Hand-over after the visit, for the design office

The customer makes small household appliances and sells them through discount chains. It wants a robot vacuum cleaner that also wipes hard floors, for flats with hair, pets and low furniture. Volume is 100,000 a year. The factory cost should stay under 40 US dollars, packing excluded.

The customer moulds and assembles in its own plant. Around it are ordinary suppliers for sheet metal, castings, machined parts, rubber, textiles, springs, electronics, motors, plating and painting.

What it must do:
- Pass under furniture with 90 mm of clearance and turn on the spot. The rigid body may be 330 mm across.
- Weigh no more than 2.5 kg, dry.
- Run for 60 minutes on 14.8 V, drawing 25 W.
- Drive at 0.25 m/s, climb a 15 degree ramp with water aboard and cross 12 mm door sills.
- Give 1,000 Pa of suction at the fan.
- Pick up dirt along skirting boards, 25 mm outside its own outline.
- Hold 200 ml of dust and 150 ml of water. Users complain about dust boxes that spill, or that need the machine turned over.
- Notice furniture anywhere across its front, and stop at stairs.
- Meet IEC 60335-2-2 for household vacuum cleaners.

What is fixed: the customer already has a charging dock. Two sprung pins stand 62 mm apart, 50 mm behind the robot's front edge, and meet a face 9 to 11 mm above the floor. The dock sends an infrared beacon, which the robot must see from any direction. The adapter gives 19 V and 0.6 A, and its 5.5 x 2.1 mm plug must also fit the robot directly.

The owner must be able to clear hair from whatever rolls or spins under the front without opening the housing.

# The design

**1. What the ramp and the sill ask of each wheel**

At the limit the robot weighs 2.5 kg plus 0.15 kg of water, or 26 N. A 15 degree ramp takes 26 x sin 15 = 6.7 N. Over two wheels of 31 mm radius that is 0.10 N m each, and speeding up at 0.5 m/s2 adds 0.02. A wheel on a 12 mm sill has a lever of √(31² - 19²) = 24.5 mm. Half the weight then asks for 0.32 N m for a moment.

**2. A round body with nothing on its roof**

A square body 330 mm wide sweeps 467 mm as it turns, and catches in corners. I choose a circle of 300 mm with the axle 6 mm behind its centre. The crown is at 79.5 mm, and only the beacon's cap on the nose stands higher, at 87 mm. A scanning turret would add 15 mm or more, break the 90 mm limit and use up much of the cost aim. The robot steers by wheel encoders, a bumper and infrared eyes instead.

**3. Dust goes straight up, and the bin comes out from above**

A rear drawer would need the space where fan and water tank stack up. So the bin stands in the middle, over the mouth, and lifts out through a lid without tipping.
- Air enters a 96 x 18 mm mouth and rises through a chimney with a rubber flap. It passes the filter, turns down into the fan and leaves through the left rear flank.
- Dust room ahead of the filter is about 50 x 121 x 46 mm, less chimney and grips: 240 ml.
- Foam seals both bin joints. Wedges push the bin about 1 mm aft over its last 7 mm, so the fan's foam is pressed and not scraped.
- The 52 mm impeller at 16,000 rpm has a tip speed of 44 m/s. Half of 1.2 x 44² gives about 1,150 Pa.

A driven roller brush would lift more from carpet, but adds a motor, a gearbox and a hair trap. The cost aim decides for a plain mouth with a rubber blade behind it.

**4. Reaching the skirting**

Two side brushes turn opposite ways and sweep inward to the mouth. Each centre is 119 mm from the body's centre and the tufts reach 64 mm, so diagonally ahead they work 33 mm outside the body. A 12 V motor at 7,500 rpm through 2.75 x 3.5 x 3.5 = 33.7:1 gives 220 rpm.

**5. The gearbox is the suspension**

Rigid wheels would lose grip whenever the nose rides up. A sliding strut needs guides that fill with hair. Here the gear case is a 54 mm arm that pivots about the motor's own axis, so the leads hardly move. It swings 24 degrees and drops the wheel 22 mm.
- Three stages of 12 to 48 teeth make 64:1. At 5,600 rpm the 62 mm wheel runs at 0.28 m/s.
- Rated torque is 2.9 mN m x 64 x 0.73 = 0.135 N m, against 0.125 needed before the mop's drag. Current limited to 1 A gives about 0.45 N m for the sill.
- At the axle's 0.6 N m peak the last mesh carries 0.6 / 0.0144 = 42 N. On 5 mm of acetal, module 0.6, form factor 0.3, that is 46 MPa: near its limit, and reached only if the current limit fails. At 1 A it is still 35 MPa: tooth life is to be tested.
- Under the robot's weight the outer bush carries 13 x 25/16 = 20 N, or 0.6 MPa on 6 x 6 mm. Plain sintered bushes suffice: they take about 1.8 MPa m/s, and the axle slides at 0.03 m/s.
- I want 6 N on each tyre when it is just off its stop. The spring pulls 31 mm above the pivot, so it needs 6 x 54/31 = 10.5 N.

**6. Lifting the nose over a sill**

A 17 mm caster roller meets a 12 mm edge above its own centre and would stop dead. The nose therefore starts at 16.3 mm and slopes down at 45 and then 25 degrees. Two runners carry the ramp on to 4 mm above the floor, where the roller takes over. Conical hubs and guards do the same for the side brushes. The nose itself takes edges up to 15 mm.

**7. Furniture, stairs and the dock**

- The front half of the rim slides 4 mm on four slotted lugs and closes one or both of two microswitches. It can swing a little, so the struck side reports first.
- Five infrared pairs look through one dark window. Three more pairs look down for stairs.
- The beacon comes from any side, so a mirror cone in a clear ring on the nose throws it down to one receiver. The ring stands above the crown, which would hide a lower one from behind. Several receivers round the rim would need more boards and leads.
- Two nickel-plated pads lie 62 mm apart under the front, with their faces at 9.5 mm.

**8. Water under the tail**

A flat tank hangs on magnets below the fan. An air hole beside its filler lets it fill right up to its roof. Two felt wicks wet the cloth. A foam pad pushes the cloth slightly below the wheels, which then ride on their springs. I estimate 2 to 3.5 N on the mop, still to be tested.

**9. Power and leads**

Four 18650 cells give 14.8 V x 2.6 Ah = 38 Wh, behind a screwed door underneath. The main board lies above them, with most sockets round its edge. Leads pass over the wheel covers and beside the bin. There is slack at the swinging motors and the bumper, and loops let the top stand beside the robot while it is plugged in.

**10. Making it at 100,000 a year**

- Housings, bin, tank and fan casing: injection-moulded ABS, walls 2 or 2.5 mm, draft mostly 0.6 degrees on flat walls and 1 on round ones, 3 where steel shuts on steel. Chassis, battery door and shell are flame-retardant ABS V0: the first two enclose the cells, and the shell holds the switch and covers the main board.
- Gear cases, brush cases, hinge arms and impeller: PA6-GF30. Gear wheels and later pinions: acetal.
- Motor pinion: sintered bronze, one type for wheels and brushes, four in each robot.
- Window and lenses: PC. Tyres: TPE moulded over ABS hubs.
- Axles: turned, then milled to a hexagon. Caster stem and roller pin: cold-headed, the stem then grooved and tapped. Dock pads: stamped. Gaskets, felts and cloth: die-cut.
- Shell and chassis may shrink differently, so their six joints are 0.8 mm longer toward the centre.
- Bought: motors, battery, microswitches, rocker switch, socket, bushes, tufts, filter cartridge, magnets, screws.

**11. Assembly**

1. Build wheel arms, brush drives and fan as units.
2. Fit dock pads, caster, nozzle and stair sensors to the chassis.
3. Lay in the wheel arms, screw on their covers, hook the springs, fit the switches.
4. Add brush drives, fan and main board; plug the leads.
5. Push on the bumper springs, drop the bumper over the pillars and plug in its leads.
6. Set in the bin, plug in the finished top, lower it and drive six screws from below.
7. Add battery, brushes and tank.

**12. Service**

Brushes come off with one screw each. The roller's pin is prised out from below, and behind the roller one screw frees the caster fork. Drive wheels need the housing opened.

**13. Check against the brief**

- Height: met, 87 of 90 mm over the beacon's cap and 79.5 mm over the crown. Width: met, 302 of 330 mm over the rubber buffer. Turning on the spot: met, sweeping 2 x (151 + 6) = 314 mm.
- Mass: not shown. 2.2 kg of 2.5 is an estimate; the pieces' weights must be added up.
- 60 minutes: met by calculation. Fan 17 W, wheels 7, brushes 4 and boards 1 make 29 W, so 38 Wh last about 80 minutes.
- 25 W: not shown; the draw on a level floor is to be tested. With every drive at rated load it would be 29 W, so the controller must then cut the fan by 3 W and the brushes by 1 W: 14 + 7 + 3 + 1 = 25 W. Driver losses come on top and have to be worked out. Suction then falls to 1,150 x (14/17)^(2/3) = 1,010 Pa.
- Speed: met, 0.28 m/s against 0.25.
- Ramp: to be tested for grip. On their springs the tyres bear 12 N, so it takes a friction of (6.7 + 2) / 12 = 0.7. Rated torque, 0.135 N m, barely equals a steady climb, 0.10 N m plus about 0.03 for the mop's drag, so the motors' heating has to be worked out; starting off on the ramp is a short overload.
- Sill: to be tested. Nose and torque suffice, but a square edge asks for a tyre friction of 24.5/19 = 1.3, and the tail touches the floor while the nose is up, which leaves the wheels on their springs. Tyres hardly reach 1, so the tread has grooves to hook the edge, straight across the whole tyre. At its middle they are 2.4 mm deep and 4.5 mm wide, and the edge can sink into them by 4.5 / (19/24.5 + 24.5/19) = 2.2 mm. Grooves 3 mm wide would take only 1.5 mm of it, however deep, and two staggered rows would keep a straight edge out almost wholly.
- Suction: to be tested, calculated 1,150 Pa, or 1,010 Pa while the fan is cut, against 1,000. If it falls short, a more efficient fan is needed.
- Skirting: reach met by calculation, but only by swinging the nose. Driving on, the tufts work 33 mm outside the body diagonally ahead; straight to the side they end 149 mm from the centre line, about level with the body, and miss the skirting. Longer tufts would run into tyres and caster. Along walls the controller therefore stops at short steps and swings the nose toward the skirting, until the brush stands straight beside the axle: its centre is 123 mm from the axle's middle, so the tufts reach 123 + 64 = 187 mm, against 150 + 25 = 175 needed. Pick-up to be tested.
- Dust: met by volume, about 240 ml against 200, lifted out upright.
- Water: met by calculation, about 154 ml. A tank 0.5 mm lower would have room for only 148 ml; the added height gives 130 cm² x 0.05 cm = 6.5 ml more, and leaves 2 mm for the recess's roof, on which the bin stands. The filler's collar hangs 1.8 mm below the tank's roof and would trap 22 ml of air, so a 1.5 mm hole beside it lets the air out.
- Furniture and stairs: covered driving forward, to be tested. Missed in reverse: nothing watches the rear, and the robot could back off a stair onto someone. Stair sensors must be added there. The tank fills the tail, so their places beside it, their leads and their sockets on the main board have to be worked out.
- Dock pins and plug: met. Pads 62 mm apart, 50 mm behind the front edge, 9.5 mm up (9 to 11 asked); socket 5.5 x 2.1 mm.
- Beacon: to be tested. The clear ring reaches from 79.5 to 84.3 mm, above the 79.5 mm crown. One 8 mm lower would be hidden from behind, and the robot would have to turn to find the dock. The ring's cap stands at 87 mm, still under 90. Range to be tested, and the view from behind too: the beacon's height isn't given and must be asked of the buyer, and the crown still hides a low one nearby.
- IEC 60335-2-2: to be tested. The shell holds the switch and covers the main board, so it is ABS V0 like the chassis, at a higher price than ordinary ABS.
- Hair: met for brushes, roller and the caster's swivel. A fork pressed onto its stem would come off only with the housing open, so a screw from below holds it, and a hexagon on the stem keeps the swivelling from turning that screw. Open for the drive wheels, whose tyres reach 25 mm ahead of the centre: the buyer must say whether they count. If so, they must come off from below.
- Cost: not costed; parts and work must be priced against 40 dollars before release. The plain mouth, the absent turret and the shared pinion serve it.

Weak spots still open: at full speed the robot carries 0.09 J, and the bumper springs, at about 2 N over 4 mm, take only 0.008 J. The infrared eyes must slow it first, and the blow on lugs and pillars from what they miss has to be worked out. Most ribs and small bosses have sharp roots, which concentrate stress and need radii.

The model that follows has no stair sensors at the rear yet, and this holds up its release.

design.py (build123d, millimetres) builds the pieces and their assembly, and ends with product, the parts list, where each made piece names the folder of its shop programs. Its other words: bodies: what moves as one, the first standing still; joins: how the copies of a body hold; joints: a tree, each at 0 in the pose drawn; after: joints that move first; holds_by: the pair that keeps a setting, or hand, or load; stops: copies that meet at the end of a range; couples: gears, screws, belts and cables; followers: pushed along until they touch; rolls: how it runs on the floor; springs: their two ends; cables: drawn only; order: each copy with the way it comes from, and how far; show: about six seconds of the product at work; comes_out: pulls right out; along: threaded on before the wire is fixed; limbs: a latch, tab or flap that bends as part of its piece; yearly: how many are made in a year; spec: the ratings, loads, sizes and flows of such a product; drives: what moves each axis; tools: tool points with their payload. Part 1 of 4:

FILE: design.py
import itertools
import math
from functools import cache

from build123d import *

# The robot drives toward -x; its left flank is -y. Of a pair, copy 1 is the left one.

# ---- Mouldings
WALL, THIN = 2.5, 2  # housings and covers; gear cases and small pieces
DRAFT, ROUND_DRAFT, SHUT_OFF = 0.6, 1, 3  # flat walls and screw holes; round faces; edges along which steel shuts on steel
FILLET, THIN_FILLET, RIB_FILLET = 1.2, 1, 0.5  # inside corners of those two walls, and ribs' roots
PILOT_S, CLEAR_S, BOSS_S = 1.8, 2.4, 4.8  # for ST2.2 tapping screws
PILOT_L, CLEAR_L, BOSS_L = 2.4, 3.2, 6.4  # for ST2.9 tapping screws
MEDIUM_L, COARSE_L = 3.4, 3.6  # their wider holes, to ISO 273
CUP_D, CUP_BORE, CUP_DEPTH = 9, 6, 2.6  # sinks such a screw's head in the underside
PIN = 2  # ISO 2338 pins
PIN_SEAT, PIN_GEAR, PIN_FREE = 2.05, 2.1, 2.15  # holes for them: blind seats, gears, other running fits
GATE_FLAT, GATE_NOTCH = 0.35, (8, 0.8)  # room for a gate's vestige: a flat on the piece's rim, or a notch in its neighbour
BOARD_T, BOARD_CORNER = 1.6, 2
DIRECTOR_W, DIRECTOR_H = 0.7, 0.4  # energy directors for ultrasonic welds

# ---- Body
BODY_R = 150
FLOOR_Z, FLAT_R, NOSE_R, NOSE_Z = 10, 130, 140, 16.3  # underside, where it starts to rise, its front edge, which rides up a 15 mm step
SKID_Y, SKID_T, SKID_Z, SKID_RUN = 17.5, 2.2, 4, 15  # two runners carry that ramp on down to the caster's roller
BILGE_Z, SEAM_Z, DECK_Z, DECK_TOP = 19.5, 27, 68.3, 70.8
SHOULDER_R, REAR_X = 8, 7.5
RING_OVAL = (141, 141, -109, 230, 97)  # rear tip and radius, front tip and radius, side radius
RING_SEAT, RING_TOP, PANEL_Z, PANEL_INSET = 69.9, 73, 71.7, 4.1
CROWN_Z, CROWN_R = 79.5, 1750
LID_OVAL, LID_GAP = (91, 146, -61, 146, 60), 1
SCOOP_X, SCOOP_Z, SCOOP_R, SCOOP_SWEEP = 90.5, 80.5, 7.5, 21
KEYS, KEY_D = [(-79, -29), (-81, 0), (-79, 29)], 18
EXHAUST_FROM, EXHAUST_PITCH, EXHAUST_COLUMNS, EXHAUST_WAY = -40.3, 3.7, 8, -27
EXHAUST_Z, EXHAUST_STEP, EXHAUST_HOLES = 36.5, 3.4, (2.4, 3.2, 3.6, 3.6, 3.6, 3.2, 2.6)  # the holes shrink toward the top and bottom rows
EXHAUST_ROWS = len(EXHAUST_HOLES)
PORT_WAY, PORT_R, PORT_Z, ROCKER_AT, JACK_AT = EXHAUST_WAY + 90, 144.5, 54, -7, 12.5  # switch and charging socket, sunk into the flank
PORT_SIZE, ROCKER_CUT = (40, 19), (19.4, 13)
PILLARS, PILLAR_TOP, PILLAR_CAP = [(-92, 46), (-8, 128), (80, 101)], 65.2, 3  # right side
GUIDE_D = 9.2  # a collar on each pillar takes the shell's boss and guides the bumper
PILLAR_BORE, SHELL_BOSS, SHELL_PLAY = 8.4, 6, 0.4
PILLAR_SLOT = 0.8  # seats and screw holes are that much longer toward the body's centre: shell and chassis may shrink unlike, and stay concentric
RIB_T, RIB_TOP = 1.7, 26.5  # the floor's ribs, right side
RIBS = [((-63.5, 36), (-63.5, 74)), ((-32.5, 49), (-32.5, 74)), ((-113, 46), (-96.5, 46)), ((-8, 116), (-8, 123.5)), ((15, 116), (15, 150)), ((38, 116), (38, 150)),
        ((43, 101), (110, 101)), ((60, 67), (60, 140)), ((76.5, -1), (76.5, 130)), ((66.5, 20), (150, 20)), ((66.5, 46), (145, 46)), ((110, 19.5), (110, 102)),
        ((-115, 13.5), (-115, 22.5)), ((-94.5, 11.5), (-86, 11.5)), ((59.5, 73), (130, 73)), ((93, 19.5), (93, 120)), ((130, -1), (130, 74))]
PANEL_BOSSES, PANEL_BOSS_Z = [(-65.5, 26), (-78, 64), (-38, 110), (54, 110), (112, 45)], 67  # right side
DECK_RIBS, DECK_RIB_Z = [((-94, 6.7), (-9, 6.7)), ((-94, 19.3), (-9, 19.3)), ((-94, 33), (-9, 33)), ((-26, -1), (-26, 34)),
                         ((67, 36), (129, 36)), ((67, 54), (123, 54)), ((90, 35.5), (90, 98)), ((60, 67), (60, 103))], 63.3  # right side
DECK_BEAMS = [((-94.2, -34), (-94.2, 34)), ((-79.5, -61), (-79.5, 61))]  # they take the lid's hinges to the pillars

# ---- Bumper and receiver
BUMPER_X, BUMPER_Z, BUMPER_TOP, BUMPER_TRAVEL = 2.5, 25, 68, 4
BUMPER_SWAY, LUG_W = 1.3, 18  # it swings a little, so that the switch on the struck side closes first
STRIP_X, STRIP_Z = 0.5, 18
WINDOW_Z, WINDOW_H, WINDOW_END, WINDOW_T = 42.5, 19, 77.7, 1.5  # ends: degrees from the nose
FRAME_H, FRAME_END, FRAME_T = 25, 82.2, 1.2
RECEIVER_X, RECEIVER_D, LENS_Z, CAP_Z, CAP_TOP = -125.5, 19, 79.5, 84.3, 87  # the clear ring looks over the crown
CAP_ROOF, CONE_R = 85.3, 4.2  # the mirror cone under the cap
RECEIVER_BOARD_Z, RECEIVER_SIZE, RECEIVER_SCREW_Y = 61, (16, 32), 12
STRIP_SCREW_R, STRIP_SCREW_WAYS, STRIP_BOSS_Z = 140.8, (47, 82), 54
TOWER, TOWER_Z = (-126, -112, 21.5, 48), 58  # carries a return spring and a switch
RETURN_X, RETURN_Y, RETURN_D, RETURN_WIRE, RETURN_L = -115.2, 27.5, 6, 0.4, 19.5
RETURN_Z, RETURN_PEG = TOWER_Z + RETURN_D / 2 + 0.1, (5, 1.6, 4.6)  # the spring's end is pushed onto a flat peg
BUMP_SWITCH = (-116, 40.5)
SWITCH_PITCH, SWITCH_PEG, SWITCH_T, SWITCH_PRESSED, SWITCH_HINGE = 6.5, 1.9, 5.8, 6.1, (-5.4, 5.3)  # 13 x 6 lever microswitch

# ---- Lid hinge and keys' board
HINGE_X, HINGE_Y, HINGE_Z, HINGE_W, HINGE_PIN, LID_OPEN = -72, 13, 73.5, 10, 16, 100
HINGE_R, HINGE_T, HINGE_STOP, HINGE_SCREW = 13.5, 4, 10.8, 35  # the gooseneck's inner radius and thickness; its stop and its screw, from the axis
HINGE_SEAT, TONGUE_Z = HINGE_Z + HINGE_T / 2, 67.5
CATCH_X, CATCH_Z, CATCH_D = 79, 72.2, 8
LID_RIBS = [*(((-53.5, y), (end, y)) for y, end in ((7.2, 60), (HINGE_Y, 60), (18.8, 60))), ((-47, 45), (77, 45)), ((-37, -1), (-37, 68)), ((15, -1), (15, 104.5)), ((60, -1), (60, 80))]  # right side
TOUCH_X, TOUCH_Z, TOUCH_SIZE, TOUCH_PEG_Y = -84.5, 72.8, (13, 76), 15

# ---- Wheel modules; along an arm, z runs outward from the motor's face
WHEEL_D, WHEEL_W, RIM_D, AXLE_X, TREADS = 62, 16, 54, 6, 24
AXLE_Z = WHEEL_D / 2
PINION_TEETH, PINION_W, SHIFT, BACKLASH = 12, 5, 0.3, 0.08
DRIVE_MODULE, DRIVE_TEETH = 0.6, 48
DRIVE_STEP = DRIVE_MODULE * (PINION_TEETH + DRIVE_TEETH) / 2
ARM_L = 3 * DRIVE_STEP
PIVOT_X, CASE_Y, DROP = AXLE_X - ARM_L, 76, 24
CASE_SPLIT, CASE_W, CASE_R, CASE_NOSE_R = 10.5, 19, 17.5, 16
COLLAR_D, TRUNNION_D = 29, 8
CASE_SCREWS, CASE_SCREW_Z = [(5, 14.5), (45, 16)], 13.5
DRIVE_LAYERS = (2.5, 7, 11.5)  # where the three wheels start
HUB_Z, AXLE_START, FLAT_Z, AXLE_END = 21, 1.2, 24.5, 33
AXLE_D, JOURNAL_D, AXLE_PLAY, AXLE_HEX, AXLE_THREAD = 6, 4, 0.04, 5, 7
LEVER_W, LEVER_T, HOOK_UP, NECK_W, FINGER_UP, FINGER_D = 6, 4, 31, 3, 27, 4
GEAR_WELL, TYRE_WELL, WELL_CORNER = (-65, 28, 74.6, 96.4), (-30.5, 42.5, 95, 115.5), 1.5
ROOF_Z, HOOD_Z, ANCHOR_X = 53.5, 67, 23
CHANNEL, CHANNEL_TOP = (0, 12, 74.2, 81.8), 64.5  # keeps the leads that run aft clear of the bin's collar and the spring
COVER_EARS, EAR_T = [(-38, 103), (35, 79), (-22, 69)], 3
EAR_PEG, EAR_PLAY, EAR_SLOT = 5, 0.1, 0.7  # a peg locates the first ear, one in a slot clocks the second; the third is only screwed down
EAR_WALLS = [(-40, 97), (29, 79), (-22, 74)]  # where each ear's boss is tied to the well
SPRING_Y, SPRING_D, SPRING_WIRE = CASE_Y + CASE_SPLIT + LEVER_T / 2, 7, 0.8
SPRING_X, SPRING_END = PIVOT_X - NECK_W / 2 - SPRING_WIRE, ANCHOR_X + NECK_W / 2 + SPRING_WIRE  # its hooks go round the necks of lever and anchor
SPRING_L = SPRING_END - SPRING_X
LIFT_SWITCH = (PIVOT_X + FINGER_UP * math.sin(math.radians(DROP)) + FINGER_D / 2 + SWITCH_PRESSED, 78.2)
MOTOR_D, MOTOR_EDGE, MOTOR_BOSS, MOTOR_SHAFT, MOTOR_SCREWS = 24.4, 0.8, 6.2, 2, 17  # face of the 370 and 260 motors
WHEEL_MOTOR_L, BRUSH_MOTOR_L, MOTOR_FLAT, BOND = 31, 26, 0.5, 0.05  # the shafts' flat, from the axis; play for retaining compound

# ---- Side brushes
BRUSH_X, BRUSH_Y, BRUSH_R = -83, 85, 64
TUFT_WAYS, TUFT_ROOT, TUFT_Z, TUFT_RAKE = (0, 120, 240), 5, 7, 20  # free, the tips would stand 13 under the floor
FERRULE_D, FERRULE_L, TUFT_BRIDGE, TUFT_LAP = 3.2, 8, 8.3, 0.5
BRUSH_HUB_R, BRUSH_HUB_FOOT, GUARD_Z = 13, 3, 8.6  # the hub is a cone, which a guard on the chassis continues upward
BRUSH_MODULE, BRUSH_TEETH, BRUSH_FIRST = 0.5, 42, 33  # the first wheel has the motor pinion's module
BRUSH_STEP = BRUSH_MODULE * (PINION_TEETH + BRUSH_TEETH) / 2
BRUSH_EARS, BRUSH_TWIST = [(0, 17), (-6, -29), (6, -29)], 22
BRUSH_CASE_Z, BRUSH_SPLIT, BRUSH_HUB_TOP = 14, 29.5, 9.1
BRUSH_LAYERS = (28, 23.5, 20.5)  # upper faces of the three wheels
BRUSH_SHAFT, BRUSH_HEX, BRUSH_HEX_Z = 7, 5, 6

# ---- Caster, battery, dock pads
CASTER_X, CASTER_CUP, CASTER_ROOF, CASTER_TOP, FORK_TOP = -106, 30.5, 24, 34, 23
ROLLER_D, ROLLER_W, TRAIL, STEM_D, STEM_Z = 17, 12, 4.5, 4, 19.6
STEM_HEX, STEM_SEAT, STEM_TAP = 7, 21.6, 4  # the stem's hexagon sits in the fork, which a screw from below holds on it
FORK_W, CHEEK_T, FORK_FOOT, FINGER_TOP = 18, 2.6, 3.5, 15
ROLLER_PIN, ROLLER_HEAD = 19.5, (3.2, 0.8)
STEM_GROOVE = (3.2, CASTER_TOP + 0.2, 0.65)  # diameter, height and width for a DIN 6799 clip of size 3.2
PACK, BAY, BAY_TOP = (74, 68, 20), (-85.2, -9.8, -34.8, 34.8), 36.5
DOOR_SCREWS, PACK_SOCKET, PACK_WINDOW = [(-75, 42.5), (-22, 42.5)], (-27.5, 0), (-39, -15, -26, 26)
PAD_X, PAD_Y, PAD_L, PAD_PLATE, PAD_W, PAD_T = -100.5, 31, 19, 16.4, 15, 0.5
PAD_TABS, PAD_BLADE, PAD_BLADE_Z = ((-3, 3), (-4, -1)), (1.2, 4), 10  # across the pad: the outer and the inner tab, and a 2.8 x 0.5 blade to DIN 46244
PAD_FOLD = 2.5
PAD_TAB_Z = WALL + PAD_FOLD + PAD_T * (math.pi * 0.69 - 1)  # a tab's height before it is folded

# ---- Air path and tank
MOUTH, THROAT_Y, NOZZLE_Z, NOZZLE_TOP = (2, 20, -48, 48), 23, 7, 19
NOZZLE_SCREW, BLADE_X = (11, 57.5), 25.7
BIN, BIN_Z, BIN_TOP, BIN_CORNER = (-6.5, 64.5, -63, 63), 21, 70, 9
BIN_WALL, BIN_RIM, WEDGE_Y = THIN, 69, 40
WELL, WELL_TOP, CHIMNEY_TOP = (-7.5, 65.5, -66.3, 66.3), BAY_TOP, 42
LATCH_X, LATCH_Z, LATCH_PLAY, LATCH_W, LATCH_WINDOW = 29, 58, 0.25, 11.2, -0.6
FILTER_X, FILTER_Z, FILTER, FOLDS = 46, 36, (32, 100, 12), 80
FILTER_SEAL, FILTER_SEAL_AT = 3, 8  # a foam band round the frame, and how far behind its face
OUTLET_Y, OUTLET_Z, GASKET, GASKET_T = 24, (53, 63), 5, 4
DUCT_X, FAN_X, IMPELLER_D, BLADES, EYE_D = 67, 102, 52, 9, 24
VOLUTE_Z, VOLUTE_TOP = 38.5, 50.5
FAN_MOUNTS, FAN_SCREWS = [(82, 39), (124, 37), (100, -42)], [(103, 36), (84, -27.5), (138.5, -20)]
TANK, TANK_CORNER, TANK_WALL, PLATE_Z, TANK_TOP = (43, 130, -90, 90), 60, THIN, 3, 19
TANK_MAGNET, FILLER, VENT, WICK = (86, 56), (64, 0), (64, 16), (70, 36)
WICK_COLLAR_D, WICK_COLLAR_H, WICK_SLIT = 8.4, 2.4, 1.5
TAPE, TAPES, MOP_PAD, MOP_PAD_T = (15, 80), [(53, -42), (53, 42), (120, 0)], (62, 111, -68, 68), 2

# ---- Boards
MAIN_X, MAIN_Z, MAIN_SIZE, MAIN_SCREWS = -52, 48, (66, 116), [(-74, 30), (-30, 30)]
SIDE_ROW, FRONT_ROW, REAR_ROW = 53, -80, -24
SIDE_SOCKETS = {"corner": -78.5, "brush": -69, "flank": -59.5, "cliff": -48, "lift": -39, "wheel": -29}
FRONT_SOCKETS = {"pads": -44, "left bump": -34, "receiver": -25, "nose": 0, "front cliff": 25.5, "right bump": 34.5}  # none stands in line with a hinge arm
REAR_SOCKETS = {"fan": -41, "switch": 18, "jack": 41}
TOUCH_SOCKET = (-52, 0)
SENSOR_WAYS, SENSOR_R, SENSOR_Z = (-60, -30, 0, 30, 60), 137.5, 41  # degrees from the nose
SENSOR_SIZE, SENSOR_HOLE, SENSOR_EYE, SENSOR_OPENING = (16, 26), 9.5, (2, 5), (1.5, 9.5)  # eyes and their openings lie to both sides of a dividing wall
CLIFF_SPOTS = [(-72, 129), (0, 130.5), (72, 129)]  # degrees from the nose, radius
CLIFF_Z, CLIFF_SIZE, CLIFF_HOLE, CLIFF_EYE = 22.5, (13, 27), 10.5, (2.5, 4.4)
CLIFF_LENS, CLIFF_EAR, CLIFF_DEPTH, CLIFF_WEDGE = 7, 1.2, 4.6, 20  # a cup for each eye; its bottom is a prism that turns the beam inward
SENSOR_SOCKET, CLIFF_SOCKET = -4.7, -3.5  # along each board's x


# ======== Outlines and features
def tan(degrees):
    return math.tan(math.radians(degrees))


def polar(r, degrees, about=(0, 0)):
    return about[0] + r * math.cos(math.radians(degrees)), about[1] + r * math.sin(math.radians(degrees))


def pair(*points):
    """Each point on the left and on the right."""
    return [(x, side * y) for side in (-1, 1) for x, y in points]


def both(outline):
    return [outline, outline.mirror(Plane.XZ)]


def disc(d, at=(0, 0)):
    return Face(Wire.make_circle(d / 2, Plane((*at, 0))))


def rect(x0, x1, y0, y1, r=0, grow=0):
    with BuildSketch() as outline, Locations(((x0 + x1) / 2, (y0 + y1) / 2)):
        size = abs(x1 - x0) + 2 * grow, abs(y1 - y0) + 2 * grow
        RectangleRounded(*size, r + grow) if r else Rectangle(*size)
    return outline.sketch.face()


def centred(size, r=0, grow=0):
    return rect(-size[0] / 2, size[0] / 2, -size[1] / 2, size[1] / 2, r, grow)


def figure(*corners):
    """A closed outline through corners (u, v), or (u, v, r) where one is rounded."""
    with BuildSketch() as outline:
        add(Face(Wire.make_polygon([c[:2] for c in corners])))
        for u, v, r in (c for c in corners if len(c) == 3):
            fillet(outline.vertices().sort_by_distance((u, v, 0))[0], r)
    return outline.sketch.face()


def hexagon(across):
    return figure(*(polar(across / math.sqrt(3), a) for a in range(0, 360, 60)))


def strip(a, b, width):
    """A rib's outline from a to b."""
    along = Vector(*b) - Vector(*a)
    return Pos(*a) * Rot(Z=math.degrees(math.atan2(along.Y, along.X))) * rect(0, along.length, -width / 2, width / 2)


def rib_section(width, z0, z1, r=RIB_FILLET):
    """A rib that stands on a floor at z0, with rounded roots; its foot is sunk in that floor."""
    root, tip, foot, sunk = width / 2, width / 2 - abs(z1 - z0) * tan(DRAFT), width / 2 + r + 0.2, z0 - math.copysign(0.5, z1 - z0)
    return figure((-foot, sunk), (foot, sunk), (foot, z0), (root, z0, r), (tip, z1), (-tip, z1), (-root, z0, r), (-foot, z0))


def slot(at, toward, width, longer):
    """An oblong hole's outline, which points toward a place."""
    with BuildSketch() as outline, Locations(at):
        SlotCenterToCenter(longer, width, math.degrees(math.atan2(toward[1] - at[1], toward[0] - at[0])))
    return outline.sketch.face()


def union(*outlines, less=()):
    with BuildSketch() as outline:
        add(list(outlines))
        if less:
            add(list(less), mode=Mode.SUBTRACT)
    return outline.sketch.face()


def belt(circles):
    """The outline drawn tight round circles (x, y, r), listed anticlockwise."""
    after = circles[1:] + circles[:1]
    ways = [math.degrees(math.atan2(b[1] - a[1], b[0] - a[0]) - math.acos((a[2] - b[2]) / math.dist(a[:2], b[:2]))) for a, b in zip(circles, after)]
    edges = []
    for k, (a, b) in enumerate(zip(circles, after)):
        start, sweep = ways[k - 1], (ways[k] - ways[k - 1]) % 360
        edges.append(Edge.make_three_point_arc(*(polar(a[2], start + sweep * t, a) for t in (0, 0.5, 1))))
        edges.append(Edge.make_line(polar(a[2], ways[k], a), polar(b[2], ways[k], b)))
    return Face(Wire(edges))


def oval(sizes, inset=0):
    """Four tangent arcs."""
    rear, rear_r, front, front_r, side_r = sizes
    a, b = rear - rear_r, front + front_r
    x = (a + b) / 2 + ((rear_r - side_r) ** 2 - (front_r - side_r) ** 2) / (2 * (b - a))
    y = math.sqrt((rear_r - side_r) ** 2 - (x - a) ** 2)
    first, second = math.degrees(math.atan2(y, x - a)), math.degrees(math.atan2(y, x - b))
    arcs = [((a, 0), rear_r, -first, first), ((x, y), side_r, first, second), ((b, 0), front_r, second, 360 - second), ((x, -y), side_r, -second, -first)]
    return Face(Wire([Edge.make_three_point_arc(*(polar(r - inset, t, c) for t in (t0, (t0 + t1) / 2, t1))) for c, r, t0, t1 in arcs]))


def level(edges, z):
    """Those that lie at that height."""
    return edges.filter_by(lambda edge: all(abs((edge @ t).Z - z) < 0.01 for t in (0, 0.5, 1)))


def prism(outline, z0, z1, draft=DRAFT, r=0):
    """The outline at z0, carried to z1 and narrowing on the way; r rounds its far edge."""
    solid = Solid.extrude(outline, (0, 0, z1 - z0))
    if draft:
        sides = [f for f in solid.faces() if abs(f.normal_at().Z) < 0.5]
        solid = solid.draft(sides, Plane((0, 0, 0), z_dir=(0, 0, z1 - z0)), draft)
    if r:
        solid = solid.fillet(r, level(solid.edges(), z1 - z0))
    return Pos(Z=z0) * solid


def turned(*corners):
    """A profile (r, z) revolved about z."""
    return Solid.revolve(Rot(Z=90) * Rot(X=90) * figure(*corners), 360, Axis.Z)


def pad(outlines, z0, z1, draft=DRAFT, mode=Mode.ADD, on=Plane.XY, r=0):
    add([on.location * prism(o, z0, z1, draft, r) for o in (outlines if isinstance(outlines, list) else [outlines])], mode=mode)


def pocket(outlines, z0, z1, draft=DRAFT, on=Plane.XY, r=0):
    pad(outlines, z0, z1, draft, Mode.SUBTRACT, on, r)


def bosses(points, d, z0, z1, draft=ROUND_DRAFT, mode=Mode.ADD):
    """Round bosses, d across at z0."""
    cone = turned((0, z0), (d / 2, z0), (d / 2 - abs(z1 - z0) * tan(draft), z1), (0, z1))
    add([Pos(*p) * cone for p in points], mode=mode)


def wells(points, d, z0, z1, draft=ROUND_DRAFT):
    bosses(points, d, z0, z1, draft, Mode.SUBTRACT)


def bores(points, d, z0, z1, lead=0.3, draft=0):
    """Holes with a lead-in at their mouth, z0."""
    step = math.copysign(lead, z1 - z0)
    tool = turned((0, z0), (d / 2 + lead, z0), (d / 2, z0 + step), (d / 2 - abs(z1 - z0) * tan(draft), z1), (0, z1))
    add([Pos(*p) * tool for p in points], mode=Mode.SUBTRACT)


def pilots(points, d, z0, z1):
    """Cored holes for tapping screws."""
    bores(points, d, z0, z1, draft=DRAFT)


def cups(points, z0, z1):
    """Bosses that rise from an underside at z0 to z1, with room in them for a screw's head."""
    bosses(points, CUP_D, z0, z1)
    wells(points, CUP_BORE, z0, z0 + CUP_DEPTH)
    wells(points, CLEAR_L, z0, z1, 0)


def pegs(points, d, z0, z1, lead=0.3):
    """Pegs with a lead-in at their tip, z1."""
    step = math.copysign(lead, z1 - z0)
    peg = turned((0, z0), (d / 2, z0), (d / 2, z1 - step), (d / 2 - lead, z1), (0, z1))
    add([Pos(*p) * peg for p in points])


def director(band, z):
    """The ridge that starts an ultrasonic weld, drawn as moulded; it melts into the piece above."""
    pad(band, z, z + DIRECTOR_H, 30)


def spots(place, points):
    """Points of a placed piece, in the product's plan."""
    return [tuple((place * Pos(*p)).position)[:2] for p in points]


def plan(place, outline):
    """An outline of a placed piece, in the product's plan."""
    return Pos(Z=-place.position.Z) * place * outline


def facing(degrees, r=0, z=0):
    """An upright plane that looks outward in that direction."""
    return Plane((*polar(r, degrees), z), (*polar(1, degrees + 90), 0), (*polar(1, degrees), 0))


def teeth(module, count, shift):
    """Involute teeth at 20 degrees. A pinion has a tooth on +x, a wheel a gap."""
    pitch = module * count / 2
    base, root, tip = pitch * math.cos(math.radians(20)), pitch - module * (1.25 - shift), pitch + module * (1 + shift)
    thick = module * (math.pi / 2 + 2 * shift * tan(20)) - BACKLASH
    involute = lambda r: math.sqrt(max(r * r / base ** 2 - 1, 0)) - math.acos(min(base / r, 1))
    half = lambda r: math.degrees(thick / (2 * pitch) + involute(pitch) - involute(r))
    low, step, edges = max(base, root), 360 / count, []
    for k in range(count):
        a = step * (k if shift > 0 else k + 0.5)
        for side in (-1, 1):
            edges.append(Edge.make_three_point_arc(*(polar(r, a + side * half(r)) for r in (low, (2 * low + tip) / 3, tip))))
            if root < low:
                edges.append(Edge.make_line(polar(root, a + side * half(low)), polar(low, a + side * half(low))))
        edges.append(Edge.make_line(polar(tip, a - half(tip)), polar(tip, a + half(tip))))
        edges.append(Edge.make_line(polar(root, a + half(low)), polar(root, a + step - half(low))))
    return Face(Wire(edges))


ORIGIN = [(0, 0)]
ALONG_Y = Plane.XZ  # sketches in x and z; their height runs toward -y
ARMS = [Plane((PIVOT_X, side * CASE_Y, AXLE_Z), (1, 0, 0), (0, side, 0)).location for side in (-1, 1)]
GEARBOXES = [Location((BRUSH_X, -BRUSH_Y, 0), (0, 0, 180 + BRUSH_TWIST)), Location((BRUSH_X, BRUSH_Y, 0), (0, 0, -BRUSH_TWIST))]
BRUSHES = [GEARBOXES[0], GEARBOXES[1] * Rot(Z=180)]
BRUSH_PINS = [polar(BRUSH_STEP, 240), polar(BRUSH_STEP, 300)]
BRUSH_MOTOR_WAY = 330
DRIVE_PINS = [(DRIVE_STEP, 0), (2 * DRIVE_STEP, 0)]
SENSORS = [Rot(Z=180 - way) * Pos(SENSOR_R, 0, SENSOR_Z) for way in SENSOR_WAYS]
CLIFFS = [Rot(Z=180 - way) * Pos(r, 0, CLIFF_Z) for way, r in CLIFF_SPOTS]
CLIFF_EYES = [place * Pos(CLIFF_EYE[0], 0) * Rot(Z=turn) * Pos(0, CLIFF_EYE[1]) for place in CLIFFS for turn in (0, 180)]
PADS = [Location((PAD_X, side * PAD_Y, FLOOR_Z), (0, 0, -90 * side)) for side in (-1, 1)]
STRIP_SCREWS = pair(*(polar(STRIP_SCREW_R, 180 - way) for way in STRIP_SCREW_WAYS))
PANEL_SCREWS = [*pair(*PANEL_BOSSES), (PANEL_BOSSES[0][0], 0)]
DOOR_SEAT, NOZZLE_SEAT = (z + CUP_DEPTH + THIN for z in (FLOOR_Z, NOZZLE_Z))
EXHAUST = facing(EXHAUST_WAY)
PORT = facing(PORT_WAY, PORT_R, PORT_Z)


# ======== Skin
def flank_r(z, foot):
    return BODY_R - (z - foot) * tan(1)


@cache
def barrel(foot, top, inset=0):
    """The round body from its seam up over the shoulder."""
    return turned((0, foot), (BODY_R - inset, foot), (flank_r(top, foot) - inset, top - max(inset, 0), SHOULDER_R - inset), (0, top - max(inset, 0)))


def lap(seam):
    """The rebate in which a wall takes the lip of the piece below."""
    return prism(disc(2 * BODY_R - 2.6), seam, seam + 2.2, 1)


def end_rib(seam, top, start, way):
    """From a rib inside a wall's upright end onward, the inside leans in, and cavity and core shut at that angle."""
    with BuildPart() as rib:
        pad(rect(start, way * 160, -160, 160), top, seam)
        wells(ORIGIN, 2 * (BODY_R - WALL - 0.1), seam, top, SHUT_OFF)
    return rib.part


@cache
def dome(drop=0):
    """All that lies under the crown."""
    centre, r = (0, CROWN_Z - CROWN_R), CROWN_R - drop
    arc = [polar(r, 90 - a, centre) for a in (0, 3.5, 7)]
    outline = Wire([Edge.make_three_point_arc(*arc), *Wire.make_polygon([arc[2], (arc[2][0], 40), (0, 40), arc[0]], close=False).edges()])
    return Solid.revolve(Rot(X=90) * Face(outline), 360, Axis.Z)


@cache
def scoop(grow=0):
    """The finger scoop behind the lid: a spindle that lies across the robot."""
    centre = (SCOOP_R - SCOOP_SWEEP, 0)
    arc = [polar(SCOOP_SWEEP + grow, a, centre) for a in (-45, 0, 45)]
    outline = Wire([Edge.make_three_point_arc(*arc), *Wire.make_polygon([arc[2], (0, arc[2][1]), (0, arc[0][1]), arc[0]], close=False).edges()])
    return Pos(SCOOP_X, 0, SCOOP_Z) * Rot(Y=-90) * Solid.revolve(Face(outline), 360, Axis.Y)


@cache
def band(height, end, flare):
    """A round-ended band about the nose, of that height on the flank and widening outward by flare."""
    near, far = BODY_R - 5, BODY_R + 3
    half = [height / 2 + (r - BODY_R) * tan(flare) for r in (near, far)]
    section = Rot(X=90) * figure((near, -half[0]), (far, -half[1]), (far, half[1]), (near, half[0]))
    tip = Solid.revolve(Rot(X=90) * figure((near, 0), (far, 0), (far, half[1]), (near, half[0])), 180, Axis.X)
    with BuildPart() as part:
        add(Solid.revolve(Rot(Z=180 - end) * section, 2 * end, Axis.Z))
        add(both(Rot(Z=180 - end) * tip))
    return Pos(Z=WINDOW_Z) * part.part


def tank_outline(grow=0):
    x0, x1, y0, y1 = TANK
    return figure((x0 - grow, y0 - grow, 8 + grow), (x1 + grow, y0 - grow, TANK_CORNER + grow), (x1 + grow, y1 + grow, TANK_CORNER + grow), (x0 - grow, y1 + grow, 8 + grow))


def door_outline(grow=0):
    return union(rect(*BAY, 3, 1.6 + grow), *(rect(x - 5, x + 5, 0, y + math.copysign(5, y), 4.5, grow) for x, y in pair(*DOOR_SCREWS)))


def wheel_well(grow=0):
    return union(rect(*GEAR_WELL, WELL_CORNER, grow), rect(*TYRE_WELL, WELL_CORNER, grow))


def saddles():
    """Bearings of the right wheel arm: half in the chassis, half in the cover."""
    inner, outer = GEAR_WELL[2:]
    return [ALONG_Y.location * prism(disc(d + 0.3, (PIVOT_X, AXLE_Z)), -y0, -y1, 0) for d, y0, y1 in ((COLLAR_D, inner - 6, inner + 1), (TRUNNION_D, outer - 1, outer + 6))]


def switch_pegs(at):
    return [(at[0], at[1] + side * SWITCH_PITCH / 2) for side in (-1, 1)]


def nose():
    return turned((0, FLOOR_Z - 1), (NOSE_R - 1 - NOSE_Z + FLOOR_Z, FLOOR_Z - 1), (NOSE_R, NOSE_Z), (NOSE_R - 0.25, SEAM_Z + 4), (0, SEAM_Z + 4))


def peg_outline():
    """The plan of the right return spring's peg."""
    return rect(RETURN_X - RETURN_PEG[0], RETURN_X, RETURN_Y - RETURN_PEG[1] / 2, RETURN_Y + RETURN_PEG[1] / 2)


def roots(edges):
    """Of a feature's new edges, those on the chassis's upper side."""
    rise = (BILGE_Z - FLOOR_Z) / (BODY_R - FLAT_R)
    return edges.filter_by(lambda edge: (p := edge @ 0.5).Z > FLOOR_Z + THIN + rise * max(math.hypot(p.X, p.Y) - FLAT_R, 0))


def make_chassis():
    floor, top_face, seam_r = FLOOR_Z + 1, FLOOR_Z + WALL, BODY_R - 0.1
    with BuildPart() as chassis:
        add(turned((0, FLOOR_Z), (FLAT_R, FLOOR_Z), (BODY_R, BILGE_Z, 3), (seam_r, SEAM_Z), (148.5, SEAM_Z), (148.4, SEAM_Z + 2), (147.4, SEAM_Z + 2),
                   (147.3, BILGE_Z + 1.5, FILLET), (FLAT_R - 0.6, top_face), (0, top_face)))
        # wells, bays and towers on the floor, each with a fillet round its root
        pad(both(rect(*TOWER, 2)), top_face - 0.1, TOWER_Z)
        fillet(roots(chassis.edges(Select.NEW)), 0.8)
        pad(tank_outline(3), top_face - 0.1, BIN_Z, r=FILLET + WALL)
        fillet(roots(chassis.edges(Select.NEW)), FILLET)
        pad(union(rect(*WELL, BIN_CORNER + 1, WALL + 0.2), less=[rect(*WELL, BIN_CORNER + 1, (floor - WELL_TOP) * tan(DRAFT))]), floor, WELL_TOP)
        fillet(chassis.edges(Select.NEW), FILLET)
        saddle_walls = rect(PIVOT_X - 17, PIVOT_X + 17, GEAR_WELL[2] - 3.5, GEAR_WELL[2] + 1), rect(PIVOT_X - 7, PIVOT_X + 7, GEAR_WELL[3] - 1, GEAR_WELL[3] + 3.7)
        pad(both(union(wheel_well(WALL), *saddle_walls)), floor, AXLE_Z)
        fillet(chassis.edges(Select.NEW), FILLET)
        bosses([(CASTER_X, 0)], CASTER_CUP + 4.4, floor, CASTER_ROOF + WALL)
        fillet(chassis.edges(Select.NEW), FILLET)
        bosses(pair(*PILLARS), 12.4, floor, PILLAR_TOP)
        fillet(roots(chassis.edges(Select.NEW)), FILLET)
        with BuildPart() as bay:
            pad(door_outline(4), floor, top_face, 0)
            pad(door_outline(2.3), floor, top_face + WALL)
            fillet(bay.edges(Select.NEW).group_by(Axis.Z)[-1], THIN_FILLET)
            pad(rect(*BAY, 3, WALL), floor, BAY_TOP)
            fillet(bay.edges(Select.NEW).group_by(Axis.Z)[-1], THIN_FILLET)
        with BuildPart(mode=Mode.SUBTRACT):  # room for the bumper, and the nose's ramp
            pad(rect(-160, REAR_X, -160, 160), SEAM_Z + 3, FLOOR_Z)
            add(nose(), mode=Mode.SUBTRACT)
        pocket([box * brush_outline(13.8) for box in GEARBOXES], BRUSH_CASE_Z + THIN, BRUSH_CASE_Z - 0.3, 0)  # clears the brush drives
        with BuildPart():
            pad([strip(a, b, RIB_T) for a, b in RIBS], floor, RIB_TOP)
            mirror(about=Plane.XZ)
            # each cliff sensor's housing: two chambers and the wall between them
            held, pegged = ([p for place in CLIFFS for p in spots(place, [(CLIFF_EYE[0], y)])] for y in (CLIFF_HOLE, -CLIFF_HOLE))
            eyes = [place * Pos(CLIFF_EYE[0], 0) for place in CLIFFS]
            pad([plan(place, centred((CLIFF_LENS, CLIFF_LENS + 2 * CLIFF_EYE[1]), 1, 1.7)) for place in eyes], floor, CLIFF_Z)
            pad([plan(place, centred((CLIFF_LENS + 2, 1.4))) for place in eyes], CLIFF_Z, CLIFF_Z + CLIFF_EAR)
            bosses(held + pegged, BOSS_S + 0.4, floor, CLIFF_Z)
            pegs(pegged, 2, CLIFF_Z, CLIFF_Z + 3.6)
            add(turned((0, floor), (FLAT_R, floor), (148, BILGE_Z + 1), (148, SEAM_Z), (0, SEAM_Z)), mode=Mode.INTERSECT)
        with BuildPart():  # runners: a step's edge slides down them to the caster's roller, in front of the fork's skirt
            start, heel = -FLAT_R - 2, CASTER_X + TRAIL
            pad(both(rect(start, heel + SKID_RUN, SKID_Y - SKID_T / 2, SKID_Y + SKID_T / 2)), floor + 1, SKID_Z - 1)
            pad(figure((start, floor + 1), (start + SKID_RUN, SKID_Z, 6), (heel, SKID_Z, 6), (heel + SKID_RUN, floor + 1)), -2 * SKID_Y, 2 * SKID_Y, 0, Mode.INTERSECT, ALONG_Y)
        with BuildPart():  # guards, which lead a step's edge onto the brush hubs' cones
            r = BRUSH_HUB_R + 0.5
            add([Pos(*p) * turned((r, GUARD_Z), (r + 0.5, GUARD_Z), (r + 6.8, GUARD_Z + 7), (r - 0.15, GUARD_Z + 7)) for p in pair((BRUSH_X, BRUSH_Y))])
            add(turned((0, 0), (148, 0), (148, BILGE_Z + 1), (FLAT_R, floor), (0, floor)), mode=Mode.INTERSECT)
        # wedges, the caster's socket and the pillars' heads
        wedge = figure((WELL[0] - 1, BIN_Z + 10), (BIN[0] + 0.3, BIN_Z + 3), (BIN[0] + 0.42, floor), (WELL[0] - 1, floor))
        for y in (-WEDGE_Y, WEDGE_Y):  # they push the bin's foot aft as it seats
            pad(wedge, y - 1, y + 1, 0, on=ALONG_Y)
        bosses([(CASTER_X, 0)], 9, CASTER_ROOF, CASTER_TOP)
        pad([Pos(*p) * centred((2.6, LUG_W - 1.6)) for p in pair(*PILLARS[:2])], floor, PILLAR_TOP)  # the bumper's lugs slide on these
        pegs(pair(*PILLARS), GUIDE_D, PILLAR_TOP, DECK_Z - 0.2, 0.4)
        pocket([slot(p, (0, 0), SHELL_BOSS + SHELL_PLAY, PILLAR_SLOT) for p in pair(*PILLARS)], DECK_Z, PILLAR_TOP, 0)
        # bosses and posts
        bosses(pair(*COVER_EARS), 7, floor, AXLE_Z)
        pad([web for ear, wall in zip(COVER_EARS, EAR_WALLS) for web in both(strip(ear, wall, 4.6))], floor, AXLE_Z)
        pegs(pair(*COVER_EARS[:2]), EAR_PEG, AXLE_Z, AXLE_Z + 1)
        for points, seat, top in ((pair(*DOOR_SCREWS), DOOR_SEAT, DOOR_SEAT + 10), (pair(NOZZLE_SCREW), NOZZLE_SEAT, BIN_Z)):
            bosses(points, CUP_D + 4.4, floor, seat + WALL)
            bosses(points, BOSS_L, seat, top)
            wells(points, CUP_D + 0.3, FLOOR_Z, seat)
            pilots(points, PILOT_L, seat, top - 1.3)
        bosses(pair(TANK_MAGNET), 14, TANK_TOP, TANK_TOP + 5)
        bosses(pair(*MAIN_SCREWS), BOSS_S, BAY_TOP - 1, MAIN_Z)
        brush_posts = [p for box in GEARBOXES for p in spots(box, BRUSH_EARS)]
        bosses(brush_posts, BOSS_S + 0.4, floor, BRUSH_SPLIT - THIN)
        bosses(FAN_MOUNTS, 6.4, TANK_TOP + 1, VOLUTE_Z - 1.5)
        pegs(FAN_MOUNTS, 4, VOLUTE_Z - 1.5, VOLUTE_Z + 3, 0.2)
        trough = union(rect(TOWER[0] + 1.5, TOWER[1] - 0.6, RETURN_Y - 5, RETURN_Y + 5), less=[rect(TOWER[0], RETURN_X, RETURN_Y - 3.2, RETURN_Y + 3.2)])
        pad(both(trough), TOWER_Z, PILLAR_TOP)
        tip, half = RETURN_X - RETURN_PEG[0], RETURN_PEG[2] / 2
        peg = figure((RETURN_X + 1, RETURN_Z - half), (tip + 1, RETURN_Z - half), (tip, RETURN_Z - half + 1), (tip, RETURN_Z + half - 1), (tip + 1, RETURN_Z + half), (RETURN_X + 1, RETURN_Z + half))
        for y in (-RETURN_Y, RETURN_Y):
            pad(peg, y - RETURN_PEG[1] / 2, y + RETURN_PEG[1] / 2, 0, on=ALONG_Y)
        pegs(pair(*switch_pegs(BUMP_SWITCH)), SWITCH_PEG, TOWER_Z, TOWER_Z + SWITCH_T)
        # pockets and openings
        pocket(both(wheel_well()), AXLE_Z, FLOOR_Z - 1)
        add([s for saddle in saddles() for s in both(saddle)], mode=Mode.SUBTRACT)
        pocket(rect(*BAY, 1.6), FLOOR_Z, BAY_TOP - WALL, r=FILLET)
        width, depth = GATE_NOTCH  # takes the door's gate
        pocket(union(door_outline(0.3), rect(door_outline(depth).bounding_box().min.X, BAY[0], -width / 2, width / 2)), FLOOR_Z, FLOOR_Z + WALL, 0)
        pocket(tank_outline(0.6), FLOOR_Z, TANK_TOP, r=FILLET)
        pocket(both(rect(*TOWER, 4.4, -WALL)), FLOOR_Z, TOWER_Z - WALL, r=FILLET)
        pocket(disc(CASTER_CUP, (CASTER_X, 0)), FLOOR_Z, CASTER_ROOF, ROUND_DRAFT, r=THIN_FILLET)
        bosses([(CASTER_X, 0)], 9, CASTER_ROOF, FORK_TOP)
        wells(pair(*PILLARS), PILLAR_BORE, FLOOR_Z, PILLAR_TOP - PILLAR_CAP)
        pocket(both(peg_outline()), TOWER_Z - WALL, TOWER_Z, 0)  # windows under the springs' pegs
        pocket(rect(*MOUTH, grow=3.4), FLOOR_Z, NOZZLE_TOP, 0)
        pocket([plan(eye, centred((CLIFF_LENS, CLIFF_LENS), 1, 0.15)) for eye in CLIFF_EYES], CLIFF_Z, FLOOR_Z - 1)
        slits = [rect(end * (PAD_L / 2 - 1.15), end * (PAD_L / 2 + 0.05), y0 - 0.2, y1 + 0.2) for end, (y0, y1) in ((-1, PAD_TABS[0]), (1, (PAD_TABS[1][0], PAD_BLADE[1])))]
        pocket([plan(place, slit) for place in PADS for slit in slits], FLOOR_Z, FLOOR_Z + WALL, 0)
        wells(pair((BRUSH_X, BRUSH_Y)), 11.4, FLOOR_Z, FLOOR_Z + WALL, 0)
        pocket(rect(*PACK_WINDOW, 4), BAY_TOP - WALL, BAY_TOP, 0)  # a finger goes in on each side of the battery's plug
        # holes
        bores([(CASTER_X, 0)], STEM_D + 0.35, FORK_TOP, CASTER_TOP, draft=DRAFT)
        pocket([slot(p, (0, 0), MEDIUM_L, PILLAR_SLOT) for p in pair(*PILLARS)], PILLAR_TOP - PILLAR_CAP, PILLAR_TOP, 0)
        pilots(pair(*COVER_EARS[:2]), PILOT_L, AXLE_Z + 1, top_face)
        pilots(pair(COVER_EARS[2]), PILOT_L, AXLE_Z, top_face)
        bores(pair(TANK_MAGNET), 10.1, TANK_TOP, TANK_TOP + 3)
        pilots(pair(*MAIN_SCREWS), PILOT_S, MAIN_Z, BAY_TOP)
        pilots(brush_posts, PILOT_S, BRUSH_SPLIT - THIN, FLOOR_Z + WALL + 1)
        pilots(held, PILOT_S, CLIFF_Z, CLIFF_Z - 7.5)
        pilots(FAN_MOUNTS, PILOT_S, VOLUTE_Z + 3, BIN_Z + 2)
    return chassis.part


def exhaust_holes():
    """Staggered rows on the left rear flank, both their ends rounded off."""
    holes = []
    for row in range(EXHAUST_ROWS):
        for column in range(row in (0, EXHAUST_ROWS - 1), EXHAUST_COLUMNS - (row % 2 or row in (0, EXHAUST_ROWS - 1))):
            way = EXHAUST_FROM + EXHAUST_PITCH * (column + row % 2 / 2)
            holes.append(disc(EXHAUST_HOLES[row], (polar(BODY_R, way - EXHAUST_WAY)[1], EXHAUST_Z + row * EXHAUST_STEP)))
    return holes


@cache
def shell_room():
    with BuildPart() as room:
        add(barrel(SEAM_Z, DECK_Z, WALL))
        add(end_rib(SEAM_Z, DECK_Z, REAR_X + 0.4 + THIN, -1), mode=Mode.SUBTRACT)
        add(turned((0, DECK_Z - WALL), (136.5, DECK_Z - WALL), (134.5, DECK_Z, FILLET), (0, DECK_Z)))
        side, sill = (size / 2 + THIN for size in PORT_SIZE)
        pocket(figure((-side, -sill), (side, -sill), (side + 0.5, DECK_Z - PORT_Z), (-side - 0.5, DECK_Z - PORT_Z)), 0, 8, 0, port_back())
    return room.part


def port_back():
    """The inner face of the flat panel that holds the switch and the socket."""
    return Plane(PORT.location * Pos(Z=-THIN) * Rot(X=-DRAFT))


@cache
def bin_well():
    """The bin's room in the collar: long enough for the bin to go down clear of the fan's gasket."""
    return prism(rect(*WELL, BIN_CORNER + 1, 0.4), DECK_TOP + 1, WELL_TOP)


def fan_window():
    """The fan's inlet passes the collar here; its edges lean."""
    return prism(rect(WELL[1], WELL[1] + 5, -OUTLET_Y - GASKET - 2, OUTLET_Y + GASKET + 2), DECK_Z, WELL_TOP, -SHUT_OFF)


def by_hinge(x0, x1, grow=0):
    """A strip as wide as the right hinge arm, measured aft from its pin."""
    return rect(HINGE_X + x0, HINGE_X + x1, HINGE_Y - HINGE_W / 2 - grow, HINGE_Y + HINGE_W / 2 + grow)


def make_shell():
    with BuildPart() as shell:
        add(barrel(SEAM_Z, DECK_Z))
        pocket(rect(-160, REAR_X + 0.4, -160, 160), DECK_Z, SEAM_Z - 1)
        pad(oval(RING_OVAL, 3.2), DECK_Z, RING_SEAT)
        pad(oval(RING_OVAL, 7.3), RING_SEAT, DECK_TOP)
        add(shell_room(), mode=Mode.SUBTRACT)
        add(lap(SEAM_Z), mode=Mode.SUBTRACT)
        pocket(exhaust_holes(), BODY_R + 1, BODY_R - 10, 0, EXHAUST)
        # switch and socket
        pocket(centred(PORT_SIZE, 3, 0.3), 6, 0, 3, PORT)
        pocket([Pos(ROCKER_AT, 0) * centred(ROCKER_CUT), disc(8.1, (JACK_AT, 0))], 1, -4, 0, PORT)
        # bin collar, screw bosses, hinge cradles
        pad(rect(*WELL, BIN_CORNER + 1, WALL + 0.4), DECK_Z, WELL_TOP + 0.3)
        fillet(level(shell.edges(Select.LAST), DECK_Z), FILLET)
        pad([rib for a, b in DECK_RIBS for rib in both(strip(a, b, RIB_T))] + [strip(a, b, WALL) for a, b in DECK_BEAMS], DECK_Z, DECK_RIB_Z)
        add([bin_well(), fan_window()], mode=Mode.SUBTRACT)
        pegs(pair(*PILLARS), SHELL_BOSS, DECK_Z, PILLAR_TOP)
        bosses(pair(*PILLARS), BOSS_L, DECK_TOP, PANEL_Z)
        pilots(pair(*PILLARS), PILOT_L, PILLAR_TOP, PANEL_Z)
        bosses(PANEL_SCREWS, 9, DECK_Z, PANEL_BOSS_Z - THIN)
        bores(PANEL_SCREWS, BOSS_S + 0.4, DECK_TOP, PANEL_BOSS_Z, draft=DRAFT)
        wells(PANEL_SCREWS, CLEAR_S, PANEL_BOSS_Z, PANEL_BOSS_Z - THIN, 0)
        pad(both(Pos(HINGE_X, HINGE_Y) * centred((6, HINGE_PIN + 3.6))), DECK_TOP, HINGE_Z + 1)
        pocket(both(by_hinge(-6, HINGE_SCREW + 6, 0.3)), HINGE_Z + 1, DECK_Z)
        seat = union(disc(PIN_FREE, (HINGE_X, HINGE_Z)), figure((HINGE_X - PIN_FREE / 2, HINGE_Z), (HINGE_X + PIN_FREE / 2, HINGE_Z), (HINGE_X + 1.4, HINGE_Z + 2), (HINGE_X - 1.4, HINGE_Z + 2)))
        for y in (-HINGE_Y, HINGE_Y):
            pocket(seat, y - HINGE_PIN / 2 - 0.3, y + HINGE_PIN / 2 + 0.3, 0, ALONG_Y)
        bosses(pair((TOUCH_X, TOUCH_PEG_Y)), 4.4, DECK_TOP, TOUCH_Z)
        pad(both(rect(TOUCH_X - 5, TOUCH_X + 5, TOUCH_SIZE[1] / 2 - 3, TOUCH_SIZE[1] / 2 - 1.4)), DECK_TOP, TOUCH_Z)
        pegs(pair((TOUCH_X, TOUCH_PEG_Y)), 2, TOUCH_Z, TOUCH_Z + BOARD_T - 0.1)
        pocket(rect(TOUCH_X - 8.3, TOUCH_X + 3.6, -5, 5, 1), DECK_TOP, DECK_Z, 0)
        bosses([(CATCH_X, 0)], CATCH_D + 3.4, DECK_TOP, CATCH_Z)
        bores([(CATCH_X, 0)], CATCH_D + 0.1, CATCH_Z, CATCH_Z - 3)
    return shell.part


def make_trim_ring():
    with BuildPart() as ring:
        pad(oval(RING_OVAL), DECK_Z + 0.7, DECK_Z, 2)
        pad(oval(RING_OVAL), DECK_Z + 0.7, RING_TOP, 37)
        pocket(oval(RING_OVAL, 2.9), DECK_Z, RING_SEAT, 2)
        pocket(oval(RING_OVAL, PANEL_INSET - 0.2), RING_TOP, PANEL_Z, 2)
        pocket(oval(RING_OVAL, 7), PANEL_Z, RING_SEAT, 2)  # leaves the flange that the panel clamps
    return ring.part

def make_top_panel():
    with BuildPart() as panel:
        pad(oval(RING_OVAL, PANEL_INSET - 2 * tan(60)), RING_TOP - 2, CROWN_Z + 1, 60)
        add(dome(), mode=Mode.INTERSECT)
        fillet([e for e in panel.faces().filter_by(GeomType.SPHERE)[0].outer_wire().edges() if e.bounding_box().max.Z < CROWN_Z - 1], 20)
        pad(oval(RING_OVAL, PANEL_INSET), PANEL_Z, CROWN_Z + 1, 2, Mode.INTERSECT)
        pocket(rect(-BODY_R, RING_OVAL[2] + PANEL_INSET + GATE_FLAT, -20, 20), PANEL_Z, CROWN_Z, -2)  # a flat for the gate, behind the ring
        with BuildPart(mode=Mode.SUBTRACT):  # the hollow, less all that hangs in it
            pad(oval(RING_OVAL, 7), PANEL_Z, CROWN_Z, 60)
            add(dome(WALL), mode=Mode.INTERSECT)
            add(scoop(THIN), mode=Mode.SUBTRACT)
            pocket(Pos(TOUCH_X, 0) * centred(TOUCH_SIZE, 2), TOUCH_Z + BOARD_T + 0.1, CROWN_Z, 0)
            pad(Pos(TOUCH_X, 0) * centred(TOUCH_SIZE, 2, 0.4), PANEL_Z, TOUCH_Z + BOARD_T + 0.1, 0)
            pad(both(by_hinge(-3, 6, 0.4)), PANEL_Z, HINGE_SEAT + 0.5, 0)
            pocket(both(by_hinge(6, HINGE_STOP)), HINGE_SEAT, CROWN_Z, 0)  # the open lid's arms bear here
            pocket([k for side in (-1, 1) for k in both(Pos(HINGE_X, HINGE_Y + side * (HINGE_PIN / 2 - 1.2)) * centred((5, 2)))], HINGE_Z + 1.1, CROWN_Z, 0)
        with BuildPart():  # skirt round the lid and screw bosses
            pad(oval(LID_OVAL, -1.9), CROWN_Z, DECK_TOP)
            pocket(oval(LID_OVAL, -0.4), DECK_TOP, CROWN_Z)
            pocket([rect(-70, -40, -32, 32), rect(80, 100, -17, 17)], DECK_TOP, CROWN_Z)
            bosses(PANEL_SCREWS, BOSS_S + 0.2, CROWN_Z, PANEL_BOSS_Z)
            add(dome(1), mode=Mode.INTERSECT)
        pocket(oval(LID_OVAL), DECK_TOP, CROWN_Z + 1, 0)
        add(scoop(), mode=Mode.SUBTRACT)
        pilots(PANEL_SCREWS, PILOT_S, PANEL_BOSS_Z, PANEL_BOSS_Z + 5.8)
        with BuildPart(mode=Mode.SUBTRACT):  # the three touch keys
            pad([disc(KEY_D, at) for at in KEYS], RING_TOP, CROWN_Z, 0)
            add(dome(0.3), mode=Mode.SUBTRACT)
    return panel.part


def make_lid():
    with BuildPart() as lid:
        pad(oval(LID_OVAL, LID_GAP), DECK_TOP, CROWN_Z + 1, 0)
        add(dome(WALL), mode=Mode.SUBTRACT)
        chamfer(lid.faces().filter_by(GeomType.SPHERE)[0].edges(), 1.2)  # swings clear of the panel's edge
        screws = pair((HINGE_X + HINGE_SCREW, HINGE_Y))
        with BuildPart():  # rim, ribs that also keep the bin down, seats for the arms and the magnet
            pad(oval(LID_OVAL, 4), CROWN_Z, DECK_TOP)
            pocket(oval(LID_OVAL, 5.5), DECK_TOP, CROWN_Z)
            pocket(rect(-70, -40, -26, 26), DECK_TOP, CROWN_Z)
            keep = BIN_TOP + WALL + 0.2
            pad([rib for a, b in LID_RIBS for rib in both(strip(a, b, 1.5))], CROWN_Z, keep)
            pad(both(by_hinge(HINGE_R + 1.5, HINGE_R + HINGE_T + 1.7, 1.6)), CROWN_Z, keep)
            pocket(both(by_hinge(HINGE_R - 1, HINGE_R + HINGE_T + 0.2, 0.1)), keep, HINGE_SEAT)
            bosses(screws, BOSS_S + 0.4, CROWN_Z, TONGUE_Z + HINGE_T)
            bosses([(CATCH_X, 0)], CATCH_D + 2.8, CROWN_Z, CATCH_Z + 0.2)
        pilots(screws, PILOT_S, TONGUE_Z + HINGE_T, TONGUE_Z + 10)
        bores([(CATCH_X, 0)], CATCH_D + 0.1, CATCH_Z + 0.2, CATCH_Z + 3.2)
        add(dome(), mode=Mode.INTERSECT)
    return lid.part


def hinge_screw_way():
    return ALONG_Y.location * prism(disc(CLEAR_S, (HINGE_SCREW, 0)), 0, 40, 0)


def make_hinge_arm():
    """A gooseneck, drawn about the hinge pin."""
    seat, tongue, outer = HINGE_SEAT - HINGE_Z, TONGUE_Z - HINGE_Z, HINGE_R + HINGE_T
    with BuildPart() as arm:
        with BuildSketch(mode=Mode.PRIVATE) as neck:
            Circle(outer)
            Circle(HINGE_R, mode=Mode.SUBTRACT)
            add(figure((0, 0), polar(40, -LID_OPEN), (40, -40), (40, seat), (5, seat)), mode=Mode.INTERSECT)
            add([strip((0, 0), polar(outer + 1, -LID_OPEN), HINGE_T), disc(HINGE_T + 0.4)])
            Circle(outer, mode=Mode.INTERSECT)
            add(rect(HINGE_R + 1, HINGE_SCREW + 4, tongue, tongue + HINGE_T))
            for corner, r in ((polar(HINGE_R, 9 - LID_OPEN), 1), ((outer - 1, tongue), 2)):
                fillet(neck.vertices().sort_by_distance((*corner, 0))[0], r)
        for side in (-1, 1):
            pad(neck.sketch.face(), 0, side * HINGE_W / 2)
        bores(ORIGIN, PIN_FREE, HINGE_W / 2, -HINGE_W / 2, 0.2)
        add(hinge_screw_way(), mode=Mode.SUBTRACT)
    return arm.part


@cache
def bumper_room():
    with BuildPart() as room:
        add(barrel(BUMPER_Z, BUMPER_TOP, WALL))
        add(end_rib(BUMPER_Z, BUMPER_TOP, BUMPER_X - 0.4 - THIN, 1), mode=Mode.SUBTRACT)
    return room.part
